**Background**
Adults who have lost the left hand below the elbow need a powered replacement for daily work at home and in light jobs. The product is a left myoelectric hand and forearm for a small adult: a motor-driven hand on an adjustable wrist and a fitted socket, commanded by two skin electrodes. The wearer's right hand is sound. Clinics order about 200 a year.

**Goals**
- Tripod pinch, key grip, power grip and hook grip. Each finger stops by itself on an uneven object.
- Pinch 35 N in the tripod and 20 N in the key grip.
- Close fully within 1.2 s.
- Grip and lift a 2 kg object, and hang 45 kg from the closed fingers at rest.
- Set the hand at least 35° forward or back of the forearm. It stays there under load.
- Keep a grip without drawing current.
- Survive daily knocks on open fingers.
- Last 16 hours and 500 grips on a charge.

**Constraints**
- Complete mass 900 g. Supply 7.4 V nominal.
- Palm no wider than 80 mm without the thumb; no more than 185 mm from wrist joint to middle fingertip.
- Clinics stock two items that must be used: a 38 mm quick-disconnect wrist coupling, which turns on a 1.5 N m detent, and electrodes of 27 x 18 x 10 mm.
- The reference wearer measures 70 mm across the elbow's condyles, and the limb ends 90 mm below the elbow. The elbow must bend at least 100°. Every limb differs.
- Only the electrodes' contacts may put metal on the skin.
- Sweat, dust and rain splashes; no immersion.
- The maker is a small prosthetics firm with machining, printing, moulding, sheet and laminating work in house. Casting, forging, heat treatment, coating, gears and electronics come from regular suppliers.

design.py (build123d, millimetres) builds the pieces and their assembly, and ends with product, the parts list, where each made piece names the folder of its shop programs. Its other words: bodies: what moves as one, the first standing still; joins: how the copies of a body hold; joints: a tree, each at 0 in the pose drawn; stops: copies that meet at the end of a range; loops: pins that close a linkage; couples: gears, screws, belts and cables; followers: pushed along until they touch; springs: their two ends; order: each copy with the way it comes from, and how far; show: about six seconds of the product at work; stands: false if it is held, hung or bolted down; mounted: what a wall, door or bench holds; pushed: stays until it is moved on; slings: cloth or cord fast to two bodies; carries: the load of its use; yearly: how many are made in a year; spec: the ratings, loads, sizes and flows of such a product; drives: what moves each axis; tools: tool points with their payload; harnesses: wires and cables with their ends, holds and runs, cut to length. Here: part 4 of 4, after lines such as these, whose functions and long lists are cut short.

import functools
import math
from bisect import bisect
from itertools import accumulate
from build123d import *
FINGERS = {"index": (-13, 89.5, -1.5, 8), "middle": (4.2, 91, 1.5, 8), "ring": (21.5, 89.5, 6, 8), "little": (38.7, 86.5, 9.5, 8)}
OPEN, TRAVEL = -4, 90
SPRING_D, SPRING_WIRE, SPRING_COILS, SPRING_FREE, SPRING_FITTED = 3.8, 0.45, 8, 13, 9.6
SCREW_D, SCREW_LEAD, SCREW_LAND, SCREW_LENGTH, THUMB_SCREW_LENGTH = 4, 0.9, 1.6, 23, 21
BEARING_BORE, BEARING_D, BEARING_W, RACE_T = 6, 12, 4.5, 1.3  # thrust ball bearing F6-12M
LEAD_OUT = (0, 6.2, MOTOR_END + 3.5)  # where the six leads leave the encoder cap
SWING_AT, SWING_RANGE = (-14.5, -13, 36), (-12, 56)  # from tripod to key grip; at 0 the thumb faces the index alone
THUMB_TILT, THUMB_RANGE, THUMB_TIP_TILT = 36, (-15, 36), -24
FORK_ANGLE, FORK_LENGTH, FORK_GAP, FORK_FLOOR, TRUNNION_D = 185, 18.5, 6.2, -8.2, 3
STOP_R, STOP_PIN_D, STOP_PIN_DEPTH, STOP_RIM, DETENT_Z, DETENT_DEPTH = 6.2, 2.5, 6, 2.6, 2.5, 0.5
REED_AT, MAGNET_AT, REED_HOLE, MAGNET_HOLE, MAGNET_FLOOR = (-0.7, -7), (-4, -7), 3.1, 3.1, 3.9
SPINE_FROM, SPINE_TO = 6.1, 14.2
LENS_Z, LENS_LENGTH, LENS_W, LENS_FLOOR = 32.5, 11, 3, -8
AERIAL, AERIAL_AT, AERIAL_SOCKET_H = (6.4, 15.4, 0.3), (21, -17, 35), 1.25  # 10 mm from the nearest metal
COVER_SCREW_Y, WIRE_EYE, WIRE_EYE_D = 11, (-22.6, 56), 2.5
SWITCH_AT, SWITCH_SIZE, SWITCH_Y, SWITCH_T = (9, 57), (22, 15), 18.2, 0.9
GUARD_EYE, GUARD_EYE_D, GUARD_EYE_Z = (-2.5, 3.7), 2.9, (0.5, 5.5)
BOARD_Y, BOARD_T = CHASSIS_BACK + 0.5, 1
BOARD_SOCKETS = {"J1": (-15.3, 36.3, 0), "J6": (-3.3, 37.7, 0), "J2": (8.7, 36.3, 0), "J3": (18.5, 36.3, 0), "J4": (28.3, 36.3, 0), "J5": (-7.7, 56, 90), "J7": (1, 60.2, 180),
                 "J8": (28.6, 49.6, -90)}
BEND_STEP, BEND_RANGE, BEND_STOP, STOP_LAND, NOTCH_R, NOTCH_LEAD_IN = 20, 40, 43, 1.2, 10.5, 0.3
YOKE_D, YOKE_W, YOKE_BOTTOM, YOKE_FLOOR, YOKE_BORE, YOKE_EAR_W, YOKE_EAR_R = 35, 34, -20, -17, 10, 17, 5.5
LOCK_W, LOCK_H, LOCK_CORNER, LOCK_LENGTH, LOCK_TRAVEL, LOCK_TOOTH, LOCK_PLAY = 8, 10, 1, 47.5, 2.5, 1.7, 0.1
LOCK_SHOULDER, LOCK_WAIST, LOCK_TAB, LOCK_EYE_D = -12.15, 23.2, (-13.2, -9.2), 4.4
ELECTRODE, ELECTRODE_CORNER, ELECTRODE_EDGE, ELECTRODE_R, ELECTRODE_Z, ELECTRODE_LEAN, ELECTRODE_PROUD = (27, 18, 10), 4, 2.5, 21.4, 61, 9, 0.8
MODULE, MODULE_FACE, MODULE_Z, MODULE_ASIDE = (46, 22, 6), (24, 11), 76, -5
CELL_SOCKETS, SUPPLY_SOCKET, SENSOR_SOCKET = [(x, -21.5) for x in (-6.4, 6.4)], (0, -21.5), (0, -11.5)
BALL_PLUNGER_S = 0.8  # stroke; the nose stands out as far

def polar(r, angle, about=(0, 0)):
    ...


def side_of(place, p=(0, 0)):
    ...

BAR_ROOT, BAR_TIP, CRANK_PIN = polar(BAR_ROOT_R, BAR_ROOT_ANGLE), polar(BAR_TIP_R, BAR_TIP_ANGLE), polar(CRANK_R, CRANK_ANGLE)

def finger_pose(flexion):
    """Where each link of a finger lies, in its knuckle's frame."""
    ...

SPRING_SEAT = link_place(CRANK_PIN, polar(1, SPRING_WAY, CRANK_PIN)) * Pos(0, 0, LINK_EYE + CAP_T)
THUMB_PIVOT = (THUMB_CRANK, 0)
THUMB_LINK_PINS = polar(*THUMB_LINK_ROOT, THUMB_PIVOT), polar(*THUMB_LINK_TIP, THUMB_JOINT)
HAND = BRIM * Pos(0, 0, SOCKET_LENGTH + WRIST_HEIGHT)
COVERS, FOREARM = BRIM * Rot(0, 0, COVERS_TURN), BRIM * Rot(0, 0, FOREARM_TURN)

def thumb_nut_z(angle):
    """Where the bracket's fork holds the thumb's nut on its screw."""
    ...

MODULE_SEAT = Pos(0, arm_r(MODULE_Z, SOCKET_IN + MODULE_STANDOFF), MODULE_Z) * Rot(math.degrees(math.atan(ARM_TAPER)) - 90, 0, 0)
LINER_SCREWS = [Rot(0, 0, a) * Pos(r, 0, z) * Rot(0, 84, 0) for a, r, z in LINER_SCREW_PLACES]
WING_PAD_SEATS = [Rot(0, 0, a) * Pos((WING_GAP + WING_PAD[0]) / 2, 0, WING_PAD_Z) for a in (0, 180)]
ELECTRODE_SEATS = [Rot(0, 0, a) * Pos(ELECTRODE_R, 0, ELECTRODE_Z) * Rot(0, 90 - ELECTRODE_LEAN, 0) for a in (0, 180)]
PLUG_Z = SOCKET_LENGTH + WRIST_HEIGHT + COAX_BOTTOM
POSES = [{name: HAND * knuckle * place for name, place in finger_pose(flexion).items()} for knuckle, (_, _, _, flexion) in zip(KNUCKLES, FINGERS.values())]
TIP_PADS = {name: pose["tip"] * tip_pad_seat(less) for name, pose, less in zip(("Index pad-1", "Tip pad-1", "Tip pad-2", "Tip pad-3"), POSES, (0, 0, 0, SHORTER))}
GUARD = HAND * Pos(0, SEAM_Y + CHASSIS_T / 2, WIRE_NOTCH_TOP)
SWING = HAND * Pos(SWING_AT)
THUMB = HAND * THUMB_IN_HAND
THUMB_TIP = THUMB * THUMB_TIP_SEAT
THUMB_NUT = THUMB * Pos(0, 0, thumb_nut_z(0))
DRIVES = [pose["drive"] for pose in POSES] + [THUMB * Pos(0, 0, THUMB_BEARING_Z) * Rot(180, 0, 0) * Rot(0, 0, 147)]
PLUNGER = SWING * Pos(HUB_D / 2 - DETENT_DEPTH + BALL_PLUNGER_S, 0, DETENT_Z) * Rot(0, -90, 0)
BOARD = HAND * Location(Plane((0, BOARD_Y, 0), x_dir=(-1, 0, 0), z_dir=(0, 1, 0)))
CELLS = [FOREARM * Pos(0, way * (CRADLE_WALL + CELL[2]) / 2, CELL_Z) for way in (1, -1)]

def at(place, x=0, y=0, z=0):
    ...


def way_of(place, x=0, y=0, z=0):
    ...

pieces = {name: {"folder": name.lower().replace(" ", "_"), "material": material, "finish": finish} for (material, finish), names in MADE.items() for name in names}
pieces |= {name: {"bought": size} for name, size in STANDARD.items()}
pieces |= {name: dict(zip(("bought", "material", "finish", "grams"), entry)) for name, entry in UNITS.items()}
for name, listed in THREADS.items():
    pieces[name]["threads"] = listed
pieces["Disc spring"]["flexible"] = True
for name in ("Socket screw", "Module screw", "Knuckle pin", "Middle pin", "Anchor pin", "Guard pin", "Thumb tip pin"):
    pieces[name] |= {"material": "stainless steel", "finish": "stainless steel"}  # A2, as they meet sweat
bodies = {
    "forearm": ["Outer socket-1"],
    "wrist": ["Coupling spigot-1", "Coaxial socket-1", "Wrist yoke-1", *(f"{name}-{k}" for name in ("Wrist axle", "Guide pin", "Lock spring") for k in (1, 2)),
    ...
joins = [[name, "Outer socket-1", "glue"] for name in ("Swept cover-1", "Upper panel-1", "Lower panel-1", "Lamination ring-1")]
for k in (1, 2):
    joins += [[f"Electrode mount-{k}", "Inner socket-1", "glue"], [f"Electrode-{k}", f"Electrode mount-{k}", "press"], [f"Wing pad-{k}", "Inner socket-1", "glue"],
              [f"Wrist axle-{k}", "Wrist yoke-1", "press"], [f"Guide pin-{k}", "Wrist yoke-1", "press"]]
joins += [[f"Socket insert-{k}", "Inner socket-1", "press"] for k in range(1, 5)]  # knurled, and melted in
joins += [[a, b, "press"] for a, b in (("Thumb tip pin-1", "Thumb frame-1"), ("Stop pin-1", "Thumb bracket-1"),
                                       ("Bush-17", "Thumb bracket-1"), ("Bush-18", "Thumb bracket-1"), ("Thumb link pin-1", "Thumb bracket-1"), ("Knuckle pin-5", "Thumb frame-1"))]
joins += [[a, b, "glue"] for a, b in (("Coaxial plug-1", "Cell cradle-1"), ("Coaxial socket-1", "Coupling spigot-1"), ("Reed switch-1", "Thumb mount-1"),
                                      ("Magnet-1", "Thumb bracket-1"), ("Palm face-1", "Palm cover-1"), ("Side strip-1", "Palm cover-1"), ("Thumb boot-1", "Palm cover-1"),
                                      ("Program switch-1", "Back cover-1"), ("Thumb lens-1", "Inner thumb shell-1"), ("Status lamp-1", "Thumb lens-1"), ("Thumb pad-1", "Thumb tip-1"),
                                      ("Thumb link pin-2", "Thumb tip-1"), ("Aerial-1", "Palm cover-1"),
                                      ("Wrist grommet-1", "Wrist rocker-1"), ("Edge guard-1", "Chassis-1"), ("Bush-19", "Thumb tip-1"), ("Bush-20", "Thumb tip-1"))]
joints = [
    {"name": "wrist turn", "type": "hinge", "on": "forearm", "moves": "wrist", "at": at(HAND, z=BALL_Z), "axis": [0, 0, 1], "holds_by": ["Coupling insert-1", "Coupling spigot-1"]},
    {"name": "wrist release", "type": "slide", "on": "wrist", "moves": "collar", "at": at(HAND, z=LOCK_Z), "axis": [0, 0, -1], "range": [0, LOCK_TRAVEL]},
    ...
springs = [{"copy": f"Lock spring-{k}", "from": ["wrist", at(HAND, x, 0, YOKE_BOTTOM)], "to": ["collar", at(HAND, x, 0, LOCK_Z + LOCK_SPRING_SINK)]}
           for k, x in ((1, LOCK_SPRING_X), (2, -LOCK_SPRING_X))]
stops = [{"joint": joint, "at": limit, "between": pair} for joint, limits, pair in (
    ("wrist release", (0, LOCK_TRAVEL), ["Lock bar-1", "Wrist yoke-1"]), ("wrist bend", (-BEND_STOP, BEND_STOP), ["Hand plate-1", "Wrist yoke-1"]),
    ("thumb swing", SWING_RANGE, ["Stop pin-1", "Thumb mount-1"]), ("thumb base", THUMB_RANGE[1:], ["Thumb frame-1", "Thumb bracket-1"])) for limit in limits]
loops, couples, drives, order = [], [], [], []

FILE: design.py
def put(copies, place=HAND, way=None, travel=25):
    copies = [copies] if isinstance(copies, str) else copies
    return {"put": copies, "from": way_of(place, *way), "travel": travel} if way else {"put": copies}


def several(name, first, last):
    return [f"{name}-{k}" for k in range(first, last + 1)]


def hinge(name, on, moves, place, yz=(0, 0), **more):
    return {"name": name, "type": "hinge", "on": on, "moves": moves, "at": at(place, 0, *yz), "axis": way_of(place, x=1), **more}


RIGHT, LEFT, BACK, FRONT, ABOVE, BELOW = (1, 0, 0), (-1, 0, 0), (0, 1, 0), (0, -1, 0), (0, 0, 1), (0, 0, -1)


def add_drive(digit, k, carrier, screw, nut, nut_place, stroke):
    """Gearmotor, housing, bearing and screw of one digit, and the slide of its nut."""
    place, bearing = DRIVES[k - 1], [f"Bearing housing washer-{k}", f"Bearing shaft washer-{k}"]
    bodies[carrier] += [f"{name}-{k}" for name in ("Gearmotor", "Drive housing", "Pinch screw")] + bearing[:1]
    bodies[f"{digit} screw"] = [screw, f"Gearmotor shaft-{k}"] + bearing[1:]
    joins.append([f"Drive housing-{k}", "Thumb frame-1" if digit == "thumb" else f"Knuckle block-{k}", "clamp"])
    joints.append({"name": f"{digit} nut", "type": "slide", "on": carrier, "moves": f"{digit} nut", "at": at(nut_place), "axis": way_of(place, z=1), "range": stroke})
    joints.append({"name": f"{digit} screw", "type": "hinge", "on": carrier, "moves": f"{digit} screw", "at": at(place, z=-BEARING_W / 2), "axis": way_of(place, z=1)})
    couples.append({"follows": f"{digit} screw", "drive": f"{digit} nut", "ratio": -360 / SCREW_LEAD, "between": [screw, nut]})
    order.append({"group": f"{digit} drive", "steps": [
        put([f"Gearmotor-{k}", f"Gearmotor shaft-{k}"]), put(f"Drive housing-{k}", place, ABOVE),
        *(put(copies, place, ABOVE, 35) for copies in ((bearing, screw) if digit == "thumb" else (screw, bearing)))]})


for k, (digit, pose, pad) in enumerate(zip(FINGERS, POSES, TIP_PADS), 1):
    flexion, knuckle, tip = FINGERS[digit][3], pose["knuckle"], f"Fingertip-{k}" if k < 4 else "Short fingertip-1"
    segment, core, bushes, guards = f"First segment-{k}", f"Tip core-{k}", several("Bush", 4 * k - 3, 4 * k), several("Guard pin", 2 * k - 1, 2 * k)
    bodies["palm"] += [f"{name}-{k}" for name in ("Knuckle block", "Knuckle pin", "Bar root pin", "Nut stop pin")]
    bodies[digit] = [f"{name}-{k}" for name in ("First segment", "Segment cover", "Segment pad", "Middle pin", "Anchor pin", "Return spring", "Spring cap")] + bushes[:2] + guards
    bodies[f"{digit} tip"] = [core, tip, pad, f"Bar tip pin-{k}"] + bushes[2:]
    bodies[f"{digit} bar"] = [f"Coupling bar-{k}"]
    bodies[f"{digit} link"] = [f"Drive link-{k}", f"Crank pin-{k}"]
    bodies[f"{digit} nut"] = [f"Drive nut-{k}", f"Shear pin-{k}"]
    joins += [[f"{a}-{k}", f"{b}-{k}", "press"] for a, b in (("Knuckle pin", "Knuckle block"), ("Bar root pin", "Knuckle block"), ("Middle pin", "First segment"),
                                                             ("Nut stop pin", "Knuckle block"), ("Crank pin", "Drive link"), ("Shear pin", "Drive nut"))]
    joins += [[bush, segment, "press"] for bush in bushes[:2]] + [[name, core, "press"] for name in (*bushes[2:], f"Bar tip pin-{k}")] + [[name, tip, "glue"] for name in (core, pad)]
    joins += [[f"{name}-{k}", segment, "glue"] for name in ("Segment cover", "Segment pad", "Anchor pin")] + [[pin, segment, "glue"] for pin in guards]
    stroke = [round(side_of(finger_pose(end)["nut"])[1] - side_of(finger_pose(flexion)["nut"])[1], 2) for end in (OPEN + TRAVEL, OPEN)]
    add_drive(digit, k, "palm", f"Lead screw-{k}", f"Drive nut-{k}", pose["nut"], stroke)
    stops.append({"joint": f"{digit} knuckle", "at": OPEN - flexion, "between": [f"Drive nut-{k}", f"Nut stop pin-{k}"]})
    joints += [hinge(f"{digit} knuckle", "palm", digit, knuckle, range=[OPEN - flexion, OPEN + TRAVEL - flexion]), hinge(f"{digit} middle joint", digit, f"{digit} tip", pose["tip"]),
               hinge(f"{digit} bar", "palm", f"{digit} bar", pose["bar"]), hinge(f"{digit} link", f"{digit} nut", f"{digit} link", pose["link"])]
    loops += [{"between": [f"{digit} bar", f"{digit} tip"], "at": at(pose["tip"], 0, *BAR_TIP), "axis": way_of(knuckle, x=1)},
              {"between": [f"{digit} link", digit], "at": at(pose["segment"], 0, *CRANK_PIN), "axis": way_of(knuckle, x=1)}]  # the spring keeps the pin at its slot's end
    coil = pose["segment"] * SPRING_SEAT
    springs.append({"copy": f"Return spring-{k}", "from": [digit, at(coil)], "to": [digit, at(coil, z=SPRING_FITTED)]})
    # 0.08 N m at the gearhead gives 230 N on the greased, self-locking 0.9 mm lead (friction 0.1; 165 N at 0.17). The guide takes 7% and the pins 5%,
    # which leaves 1.9 N m at the knuckle in mid-stroke and 21 N at the pad; 13 mm of stroke take 0.96 s
    drives.append({"joint": f"{digit} knuckle", "by": [f"Gearmotor-{k}", f"Gearmotor shaft-{k}"], "rated": 0.55, "peak": 1.7, "speed": 93})
    order.append({"group": f"{digit} fingertip", "steps": [
        put(core), put(bushes[2], knuckle, RIGHT), put(bushes[3], knuckle, LEFT), put(f"Coupling bar-{k}", pose["tip"], FRONT), put(f"Bar tip pin-{k}", knuckle, RIGHT),
        put(tip, pose["tip"], ABOVE), put(pad, TIP_PADS[pad], FRONT)]})
    order.append({"group": f"{digit} finger", "steps": [
        put(segment), put(bushes[0], knuckle, RIGHT), put(bushes[1], knuckle, LEFT), put(f"@{digit} fingertip", pose["segment"], FRONT), put(f"Middle pin-{k}", knuckle, RIGHT),
        put([f"Anchor pin-{k}", *guards], knuckle, RIGHT), put(f"Return spring-{k}", coil, BELOW), put(f"Spring cap-{k}", coil, BELOW),
        put(f"Drive link-{k}", coil, BELOW), put(f"Crank pin-{k}", knuckle, RIGHT),
        put(f"Drive nut-{k}", knuckle, BELOW), put(f"Shear pin-{k}", knuckle, RIGHT), put(f"Segment cover-{k}", pose["segment"], BACK), put(f"Segment pad-{k}", pose["segment"], FRONT)]})
    order.append({"group": f"{digit} unit", "steps": [
        put(f"Knuckle block-{k}"), put(f"@{digit} finger", knuckle, ABOVE, 35), put(f"Knuckle pin-{k}", knuckle, RIGHT), put([f"Bar root pin-{k}", f"Nut stop pin-{k}"], knuckle, RIGHT),
        put(f"@{digit} drive", knuckle, BELOW, 40), put(f"Pinch screw-{k}", knuckle, RIGHT)]})

bodies |= {
    "thumb bracket": ["Thumb bracket-1", "Stop pin-1", "Magnet-1", "Bush-17", "Bush-18", "Thumb link pin-1", "Disc spring-1", "Disc spring-2"],
    "detent ball": ["Ball plunger ball-1"],
    "thumb": ["Thumb frame-1", "Knuckle pin-5", "Inner thumb shell-1", "Outer thumb shell-1", "Shell screw-1", "Shell screw-2", "Shell tie screw-1", "Thumb lens-1",
              "Status lamp-1", "Thumb tip pin-1", "Thumb boot-1"],  # only the boot's cuff goes with the thumb, and its rim stays on the palm
    "thumb tip": ["Thumb tip-1", "Thumb pad-1", "Bush-19", "Bush-20", "Thumb link pin-2"],
    "thumb link": ["Thumb link-1"],
    "thumb nut": ["Thumb nut-1"],
}
joints += [
    {"name": "thumb swing", "type": "hinge", "on": "palm", "moves": "thumb bracket", "at": at(SWING), "axis": [0, 0, -1], "range": SWING_RANGE,
     "holds_by": ["Friction washer-1", "Thumb bracket-1"]},
    {"name": "detent", "type": "slide", "on": "palm", "moves": "detent ball", "at": at(PLUNGER), "axis": [1, 0, 0], "range": [-DETENT_DEPTH, BALL_PLUNGER_S - DETENT_DEPTH]},
    hinge("thumb base", "thumb bracket", "thumb", THUMB, THUMB_PIVOT, range=THUMB_RANGE, axis=LEFT), hinge("thumb tip", "thumb", "thumb tip", THUMB_TIP),
    hinge("thumb link", "thumb tip", "thumb link", THUMB, THUMB_LINK_PINS[1]),
]
add_drive("thumb", 5, "thumb", "Thumb screw-1", "Thumb nut-1", THUMB_NUT, [round(thumb_nut_z(0) - thumb_nut_z(end), 2) for end in THUMB_RANGE])
loops += [{"between": ["thumb link", "thumb bracket"], "at": at(THUMB, 0, *THUMB_LINK_PINS[0]), "axis": [1, 0, 0]},
          {"between": ["thumb bracket", "thumb nut"], "type": "slot", "at": at(THUMB_NUT), "axis": [1, 0, 0], "along": way_of(THUMB, 0, *polar(1, FORK_ANGLE))}]
drives.append({"joint": "thumb base", "by": ["Gearmotor-5", "Gearmotor shaft-5"], "rated": 0.8, "peak": 2.4, "speed": 53})

order += [
    {"group": "thumb end", "steps": [put("Thumb tip-1"), put("Thumb pad-1", THUMB_TIP, ABOVE), put("Bush-19", HAND, RIGHT), put("Bush-20", HAND, LEFT),
                                     put("Thumb link-1", THUMB_TIP, BACK), put("Thumb link pin-2", HAND, RIGHT)]},
    {"group": "thumb root", "steps": [put("Thumb bracket-1"), put("Bush-17", HAND, RIGHT), put("Bush-18", HAND, LEFT), put("Magnet-1", HAND, RIGHT),
                                      put("Disc spring-1", HAND, ABOVE), put("Disc spring-2", HAND, ABOVE)]},
    {"group": "lit shell", "steps": [put("Inner thumb shell-1"), put("Thumb lens-1", HAND, LEFT), put("Status lamp-1", HAND, LEFT)]},
    {"group": "bare thumb", "steps": [put("Thumb frame-1"), put("@thumb drive", THUMB, ABOVE, 80), put("Pinch screw-5", HAND, RIGHT), put("Thumb nut-1", THUMB, BELOW),
                                      put("@thumb root", THUMB, (0, *polar(-1, FORK_ANGLE)), 35), put("Knuckle pin-5", HAND, RIGHT)]},
    {"group": "thumb unit", "steps": [put("Thumb mount-1"), put(["Friction washer-1", "Lock nut-1"], HAND, LEFT), put("@bare thumb", HAND, LEFT, 35),
                                      put(["Swing shaft-1", "Stop pin-1"], HAND, ABOVE, 40), put(["Ball plunger body-1", "Ball plunger ball-1"], HAND, RIGHT),
                                      put("Reed switch-1", HAND, RIGHT)]},
    {"group": "finger row", "steps": [put("Chassis-1"), *(put(f"@{digit} unit", HAND, FRONT, 40) for digit in FINGERS), put(several("Knuckle screw", 1, 8), HAND, BACK),
                                      put("Edge guard-1", HAND, BELOW), put("Control board-1", HAND, BACK), put(several("Board screw", 1, 2), HAND, BACK)]},
    {"group": "wrist unit", "steps": [
        put("Wrist yoke-1"), put("Lock bar-1", HAND, RIGHT, 45), put(several("Guide pin", 1, 2) + several("Lock spring", 1, 2), HAND, BELOW),
        put(["Coupling spigot-1", "Coupling insert-1"], HAND, BELOW), put(several("Screw M3x8", 1, 4), HAND, ABOVE, 35), put("Coaxial socket-1", HAND, BELOW)]},
    {"group": "palm shell", "steps": [put("Palm cover-1"), put("Palm face-1", HAND, FRONT), put("Side strip-1", HAND, RIGHT), put("Aerial-1", HAND, BACK)]},
    {"group": "back shell", "steps": [put("Back cover-1"), put("Program switch-1", HAND, BACK)]},
    {"group": "hand", "steps": [
        put("Wrist rocker-1"), put("Hand plate-1", HAND, ABOVE), put(several("Screw M2.5x8", 1, 4), HAND, ABOVE), put("Wrist grommet-1", HAND, ABOVE), put("@finger row", HAND, ABOVE),
        put(several("Screw M3x8", 5, 6), HAND, BELOW, 35), put("@thumb unit", HAND, FRONT, 40), put([*several("Screw M2.5x8", 5, 6), "Screw M3x8-7"], HAND, BELOW, 35),
        put("Friction ring-1", HAND, RIGHT), put("Friction ring-2", HAND, LEFT), put("Wrist visor-1", HAND, BELOW),
        put("@wrist unit", HAND, BELOW), put("Wrist axle-1", HAND, RIGHT), put("Wrist axle-2", HAND, LEFT), {"put": ["@palm shell"], "path": [[0, -15, 0], [-4, -35, 18], [0, -45, 0]]},
        {"put": ["@thumb end"], "path": [way_of(THUMB, z=3), way_of(THUMB, y=1.2), way_of(THUMB, z=70)]}, put("Thumb link pin-1", HAND, LEFT), put("Thumb tip pin-1", HAND, RIGHT), put("@lit shell", HAND, RIGHT),
        put("Outer thumb shell-1", HAND, LEFT), put("Shell screw-1", HAND, RIGHT), put(["Shell screw-2", "Shell tie screw-1"], HAND, LEFT),
        put("Thumb boot-1", THUMB, ABOVE, 110), put("@back shell", HAND, BACK, 30), put(several("Cover screw", 1, 4), HAND, BACK), put("Collar-1", HAND, BELOW, 45),
        put(several("Collar screw", 1, 2), HAND, BELOW, 35),
        # the insert is screwed into the ring by itself, and the hand is clicked into it last of all
        put("Lamination ring-1", HAND, BELOW), put(several("Ring screw", 1, 4), HAND, BELOW)]},
    *({"group": f"sensor {k}", "steps": [put(f"Electrode mount-{k}"), put(f"Electrode-{k}", FOREARM * place, BELOW)]} for k, place in enumerate(ELECTRODE_SEATS, 1)),
    {"group": "liner", "steps": [
        put("Inner socket-1"), *(put(f"Socket insert-{k}", FOREARM * place, ABOVE) for k, place in enumerate(LINER_SCREWS, 1)),
        *(put(f"@sensor {k}", FOREARM * place, ABOVE) for k, place in enumerate(ELECTRODE_SEATS, 1)),
        *(put(f"Wing pad-{k}", FOREARM * place, LEFT) for k, place in enumerate(WING_PAD_SEATS, 1))]},
    {"group": "battery", "steps": [put("Cell cradle-1"), put("Coaxial plug-1", HAND, ABOVE), put(several("Cell", 1, 2), HAND, BELOW, 100), put("Cell keeper-1", HAND, BELOW),
                                   put(several("Keeper screw", 1, 2), HAND, BELOW)]},
    put("Outer socket-1"), put("Swept cover-1", HAND, ABOVE, 190), put("Upper panel-1", COVERS, RIGHT, 50), put("Lower panel-1", COVERS, LEFT, 50), put("@hand", HAND, ABOVE, 30),
    put("@battery", HAND, BELOW, 235), put(several("Cradle screw", 1, 2), HAND, BELOW, 120),
    # the module is plugged up outside, in the brim's scoop, and then screwed in from without
    {"put": ["Power module-1"], "path": [way_of(FOREARM * MODULE_SEAT, z=-8), [0, 0, -110]]}, put(several("Module screw", 1, 2), FOREARM * MODULE_SEAT, ABOVE),
    put("@liner", HAND, BELOW, 95), *(put(f"Socket screw-{k}", FOREARM * place, ABOVE) for k, place in enumerate(LINER_SCREWS, 1)),
]


def wire_end(copy, by, place, where, out, row=RIGHT, **more):
    return {"on": copy, "by": by, "at": at(place, *where), "out": way_of(place, *out), "row": way_of(place, *row), **more}


def on_board(ref):
    return {"board": "Control board-1", "ref": ref, "keyed": "a numbered sleeve on each finger's lead; the other plugs differ in size"}


def taped(copy, place, where, along):
    return {"by": "tape", "on": copy, "at": at(place, *where), "along": way_of(place, *along)}


def tied(copy, place, where, along):
    return {"tie": copy, "at": at(place, *where), "along": way_of(place, *along)}


def motor_end(k):
    return wire_end(f"Gearmotor-{k}", "lead", DRIVES[k - 1], LEAD_OUT, ABOVE, pitch=0.7)


def motor_wires(digit):
    name = digit.upper()
    leads = [(f"{name}_M1", "red", 0.35), (f"{name}_M2", "black", 0.35), ("GND", "brown", 0.005), ("+3V3", "orange", 0.005), (f"{name}_A", "yellow", 0.001), (f"{name}_B", "green", 0.001)]
    return [[net, f"board.{pin}", f"motor.{pin}", f"AWG{30 if pin < 3 else 32} PTFE {colour}", amps] for pin, (net, colour, amps) in enumerate(leads, 1)]


# Rails: 7.4 V from two cells in series, through the power module (switch, charger, fuse) and the wrist's slip rings to the socket J6; module, plugs, rings and wires bear 6.5 A or more.
#   All motors running take 1.8 A, and 6.3 A at their limit in a full grip, which is under 3 C of the cells. The screws alone can't be relied on to hold the grip with the motors off; each still needs a no-back clutch.
#   VM, behind the board's slow 7 A fuse, feeds the bridges; 3.3 V, 80 mA, from the board's regulator feeds controller, radio, encoders and lamp.
# Motors and encoders: index and middle on bridge U3 (J1, J2), ring and little on U2 (J3, J4), thumb on U4 (J5); each would stall at 2 A, is limited to 1.25 A and has its own six leads.
# Inputs: the thumb's reed switch on J5, the program switch on J7, and the two electrodes, fed from the module's 0.1 A outlet, through two slip rings to J6.
# The wrist's nets stand in the order of its rings, for plug, socket and J6 alike. Each cell's thermistor goes to the charger in that cell's plug.
POWER = FOREARM * MODULE_SEAT
WRIST_NETS = [("EMG_OPEN", "AWG26 PTFE white", 0.001), ("EMG_CLOSE", "AWG26 PTFE grey", 0.001), ("+7V4", "AWG20 PTFE red", 1.8), ("GND", "AWG20 PTFE black", 1.8)]
RINGS = {net: f"rings.{pin}" for pin, (net, _, _) in enumerate(WRIST_NETS, 1)}
harnesses = [{"name": f"{digit.title()} motor", "after": "Board screw-1", "ends": {"board": on_board(f"J{k}"), "motor": motor_end(k)},
              "runs": [["board", length, "motor"]], "wires": motor_wires(digit)} for k, (digit, length) in enumerate(zip(FINGERS, (19, 19, 18, 19)), 1)]
harnesses += [
    {"name": "Thumb", "after": "@lit shell",
     "ends": {"board": on_board("J5") | {"fitted_in_place": True}, "motor": motor_end(5), "lamp": wire_end("Status lamp-1", "lead", THUMB, (-0.8, LENS_FLOOR + 0.4, LENS_Z), LEFT, ABOVE, pitch=0.7),
              "reed": wire_end("Reed switch-1", "lead", SWING, (SPINE_FROM + 12.2, *REED_AT), RIGHT, BACK, pitch=0.7)},
     "holds": {"eye": {"by": "Palm cover-1", "at": at(HAND, WIRE_EYE[0], 1.2, WIRE_EYE[1]), "along": FRONT}, "can": tied("Gearmotor-5", THUMB, (-4.4, 5.3, 26), ABOVE)},
     "runs": [["board", 21, at(HAND, -20, 12.4, 56), "eye", 60, at(HAND, -17, -13, 53), at(THUMB, -4, 14, 11), "can", 22, "motor"],
              ["can", 21, at(THUMB, -6.8, 0, 33), "lamp"], ["eye", 64, at(HAND, -16, -8.2, 58), at(HAND, -1, -9, 54), at(HAND, 7, -12, 38), "reed"]],
     "wires": motor_wires("thumb") + [[net, f"board.{pin}", to, f"AWG32 PTFE {colour}", 0.005] for pin, (net, to, colour) in
                                      enumerate((("LAMP", "lamp.1", "white"), ("LAMP_RETURN", "lamp.2", "blue"), ("REED", "reed.1", "violet"), ("GND", "reed.2", "grey")), 7)]},
    {"name": "Wrist", "after": "Wrist axle-2",
     "ends": {"board": {"board": "Control board-1", "ref": "J6", "out": BELOW, "fitted_in_place": True, "amps": 6.5, "mm2": 0.55}, "rings": wire_end("Coaxial socket-1", "lead", HAND, (0, 0, YOKE_BOTTOM - 1), ABOVE, pitch=1.4)},
     "holds": {"eye": {"by": "Edge guard-1", "at": at(GUARD, *GUARD_EYE, sum(GUARD_EYE_Z) / 2), "along": BELOW}},
     "runs": [["board", 13, "eye"], {"via": ["eye", 50, at(HAND, 0, 1, 7), at(HAND, 0, 0, LOCK_SHOULDER), "rings"], "cover": "braid"}],
     "wires": [[net, f"board.{pin}", RINGS[net], wire, amps] for pin, (net, wire, amps) in enumerate(WRIST_NETS, 1)]},
    {"name": "Aerial", "after": "@palm shell",  # its plug sits on J8
     "ends": {"board": wire_end("Control board-1", "U.FL", BOARD, (-BOARD_SOCKETS["J8"][0], BOARD_SOCKETS["J8"][1], BOARD_T + AERIAL_SOCKET_H), ABOVE, BACK, exit=RIGHT),
              "aerial": wire_end("Aerial-1", "lead", HAND * Pos(AERIAL_AT), (0, AERIAL[2] + 0.5, 0), RIGHT, ABOVE)},
     "runs": [["board", 55, at(HAND, 39, 8, 46), at(HAND, 39, -5, 43), "aerial"]],
     "cables": [{"kind": "coax", "d": 0.81, "from": "board", "to": "aerial"}]},
    {"name": "Program switch", "after": "Thumb boot-1",
     "ends": {"board": on_board("J7"), "switch": wire_end("Program switch-1", "lead", HAND, (SWITCH_AT[0], SWITCH_Y, SWITCH_AT[1]), FRONT, ABOVE, pitch=0.7)},
     "runs": [["board", 60, at(HAND, 4, 13, 71), at(HAND, 22, 13, 70), at(HAND, 19, 15, 59), "switch"]],
     "wires": [["PROGRAM", "board.1", "switch.1", "AWG32 PTFE white", 0.001], ["GND", "board.2", "switch.2", "AWG32 PTFE black", 0.001]]},
    {"name": "Forearm", "after": "Keeper screw-1",
     "ends": {"rings": wire_end("Coaxial plug-1", "lead", FOREARM, (0, 3, PLUG_Z), BELOW, pitch=1.5),
              "power": wire_end("Power module-1", "Nano-Fit 2", POWER, (*SUPPLY_SOCKET, -MODULE[2]), BELOW, BACK, amps=8),
              "sensors": wire_end("Power module-1", "JST SH 4", POWER, (*SENSOR_SOCKET, -MODULE[2]), BELOW),
              **{name: wire_end(f"Electrode-{k}", "JST SH 3", FOREARM * seat, (-ELECTRODE[0] / 2, 0, 5), LEFT, BACK, keyed="by the side it lies on")
                 for k, (name, seat) in enumerate(zip(("open", "close"), ELECTRODE_SEATS), 1)}},
     "holds": {name: taped("Cell cradle-1", FOREARM, (0, 11.3, z), BELOW) for name, z in (("upper", 190), ("lower", 114))},
     "runs": [["rings", 28, "upper", 77, "lower", 95, at(FOREARM, 14, 14, 104), at(FOREARM, 22, 2, 93), at(FOREARM, 8, -8, 92), "power"],
              ["lower", 95, at(FOREARM, -14, 14, 104), at(FOREARM, -22, 2, 92), at(FOREARM, -8, -6, 91), "sensors"], ["lower", 130, at(FOREARM, 17, 12, 99), at(FOREARM, 16, -18, 92), "open"],
              ["lower", 130, at(FOREARM, -17, 12, 99), at(FOREARM, -16, -18, 92), "close"]],  # the electrodes are plugged in with the inner socket held outside
     "wires": [["+7V4", "power.1", RINGS["+7V4"], "AWG20 PTFE red", 1.8], ["GND", "power.2", RINGS["GND"], "AWG20 PTFE black", 1.8]]
     + [[net, f"{name}.{pin}", to, f"AWG30 PTFE {colour}", 0.002] for k, name in enumerate(("open", "close")) for pin, (net, to, colour) in
        enumerate((("SENSOR+", f"sensors.{2 * k + 1}", "red"), (f"EMG_{name.upper()}", RINGS[f"EMG_{name.upper()}"], "white"), ("GND", f"sensors.{2 * k + 2}", "black")), 1)]},
]
CELL_LEADS = [("+", "AWG20 silicone red", 1.8), ("-", "AWG20 silicone black", 1.8), ("_NTC", "AWG26 silicone yellow", 0.001), ("_NTC_RETURN", "AWG26 silicone white", 0.001)]
harnesses += [{"name": f"Cell {k}", "after": "Cradle screw-1",
               "ends": {"cell": wire_end(f"Cell-{k}", "lead", CELLS[k - 1], (socket[0], 0, 0), BELOW, pitch=2),
                        "power": wire_end("Power module-1", "Nano-Fit 4", POWER, (*socket, -MODULE[2]), BELOW, keyed="either cell fits either socket", amps=8)},
               "runs": [["cell", 90, at(FOREARM, 2.8 * socket[0], -6, 98), at(FOREARM, 2 * socket[0], -22, 97), at(FOREARM, socket[0] / 2, -8, 95), "power"]],
               "wires": [[f"CELL{k}{net}", f"cell.{pin}", f"power.{pin}", wire, amps] for pin, (net, wire, amps) in enumerate(CELL_LEADS, 1)]}
              for k, socket in enumerate(CELL_SOCKETS, 1)]


def grip(*angles, thumb):
    return {f"{digit} knuckle": angle for digit, angle in zip(FINGERS, angles)} | {"thumb base": thumb}


product = {
    "name": "Myoelectric hand and forearm", "yearly": 200,
    "pieces": pieces, "bodies": bodies, "joins": joins, "joints": joints, "loops": loops, "couples": couples, "springs": springs, "stops": stops, "drives": drives,
    "followers": [{"joint": "detent", "between": ["Ball plunger ball-1", "Thumb bracket-1"], "toward": -1},
                  {"joint": "visor", "between": ["Wrist visor-1", "Palm cover-1", "Back cover-1"], "pushed": True}],
    "slings": [["Thumb boot-1", "palm", "thumb"]],
    "harnesses": harnesses, "order": order,
    "tools": [{"on": pad, "at": at(place, 0, -3, 9), "payload_kg": 0.5} for pad, place in TIP_PADS.items()]  # 2 kg on the four fingertips
    + [{"on": "Thumb pad-1", "at": at(THUMB_TIP, 0, 6, 17), "payload_kg": 0.5}],
    "stands": False, "mounted": ["Inner socket-1"],
    "carries": [{"on": several("First segment", 1, 4), "newtons": 440, "way": ABOVE}],  # 45 kg in the hook grip, pulling away from the elbow
    "spec": {"grams": 900, "volts": 7.4,
             "work": [{"drive": "middle nut", "by": "motor", "out": "middle knuckle", "travel": TRAVEL, "newtons": 1500, "rated": 230}],
             "loads": [{"on": "Thumb tip-1", "newtons": 40, "way": way_of(THUMB, y=-1), "at": at(THUMB_TIP, z=15)},
                       {"on": "Fingertip-2", "newtons": 32, "way": way_of(POSES[1]["tip"], y=1), "at": at(POSES[1]["tip"], 0, -3, 28)}]},
    "show": [{"move": {"thumb swing": SWING_RANGE[0]} | grip(41, 41, 75, 75, thumb=1), "seconds": 1}, {"move": grip(-11, -11, -11, -11, thumb=-14), "seconds": 1},
             {"move": {"thumb swing": SWING_RANGE[1], "wrist turn": 40}, "seconds": 0.8}, {"move": grip(27, 72, 75, 75, thumb=31.5), "seconds": 1},
             {"move": {"wrist release": LOCK_TRAVEL}, "seconds": 0.2}, {"move": {"wrist bend": -BEND_STEP}, "seconds": 0.5}, {"move": {"wrist bend": BEND_STEP}, "seconds": 0.7},
             {"move": {"wrist bend": 0} | grip(0, 0, 0, 0, thumb=0), "seconds": 0.9}, {"move": {"wrist release": 0, "thumb swing": 0, "wrist turn": 0}, "seconds": 0.8}],
}
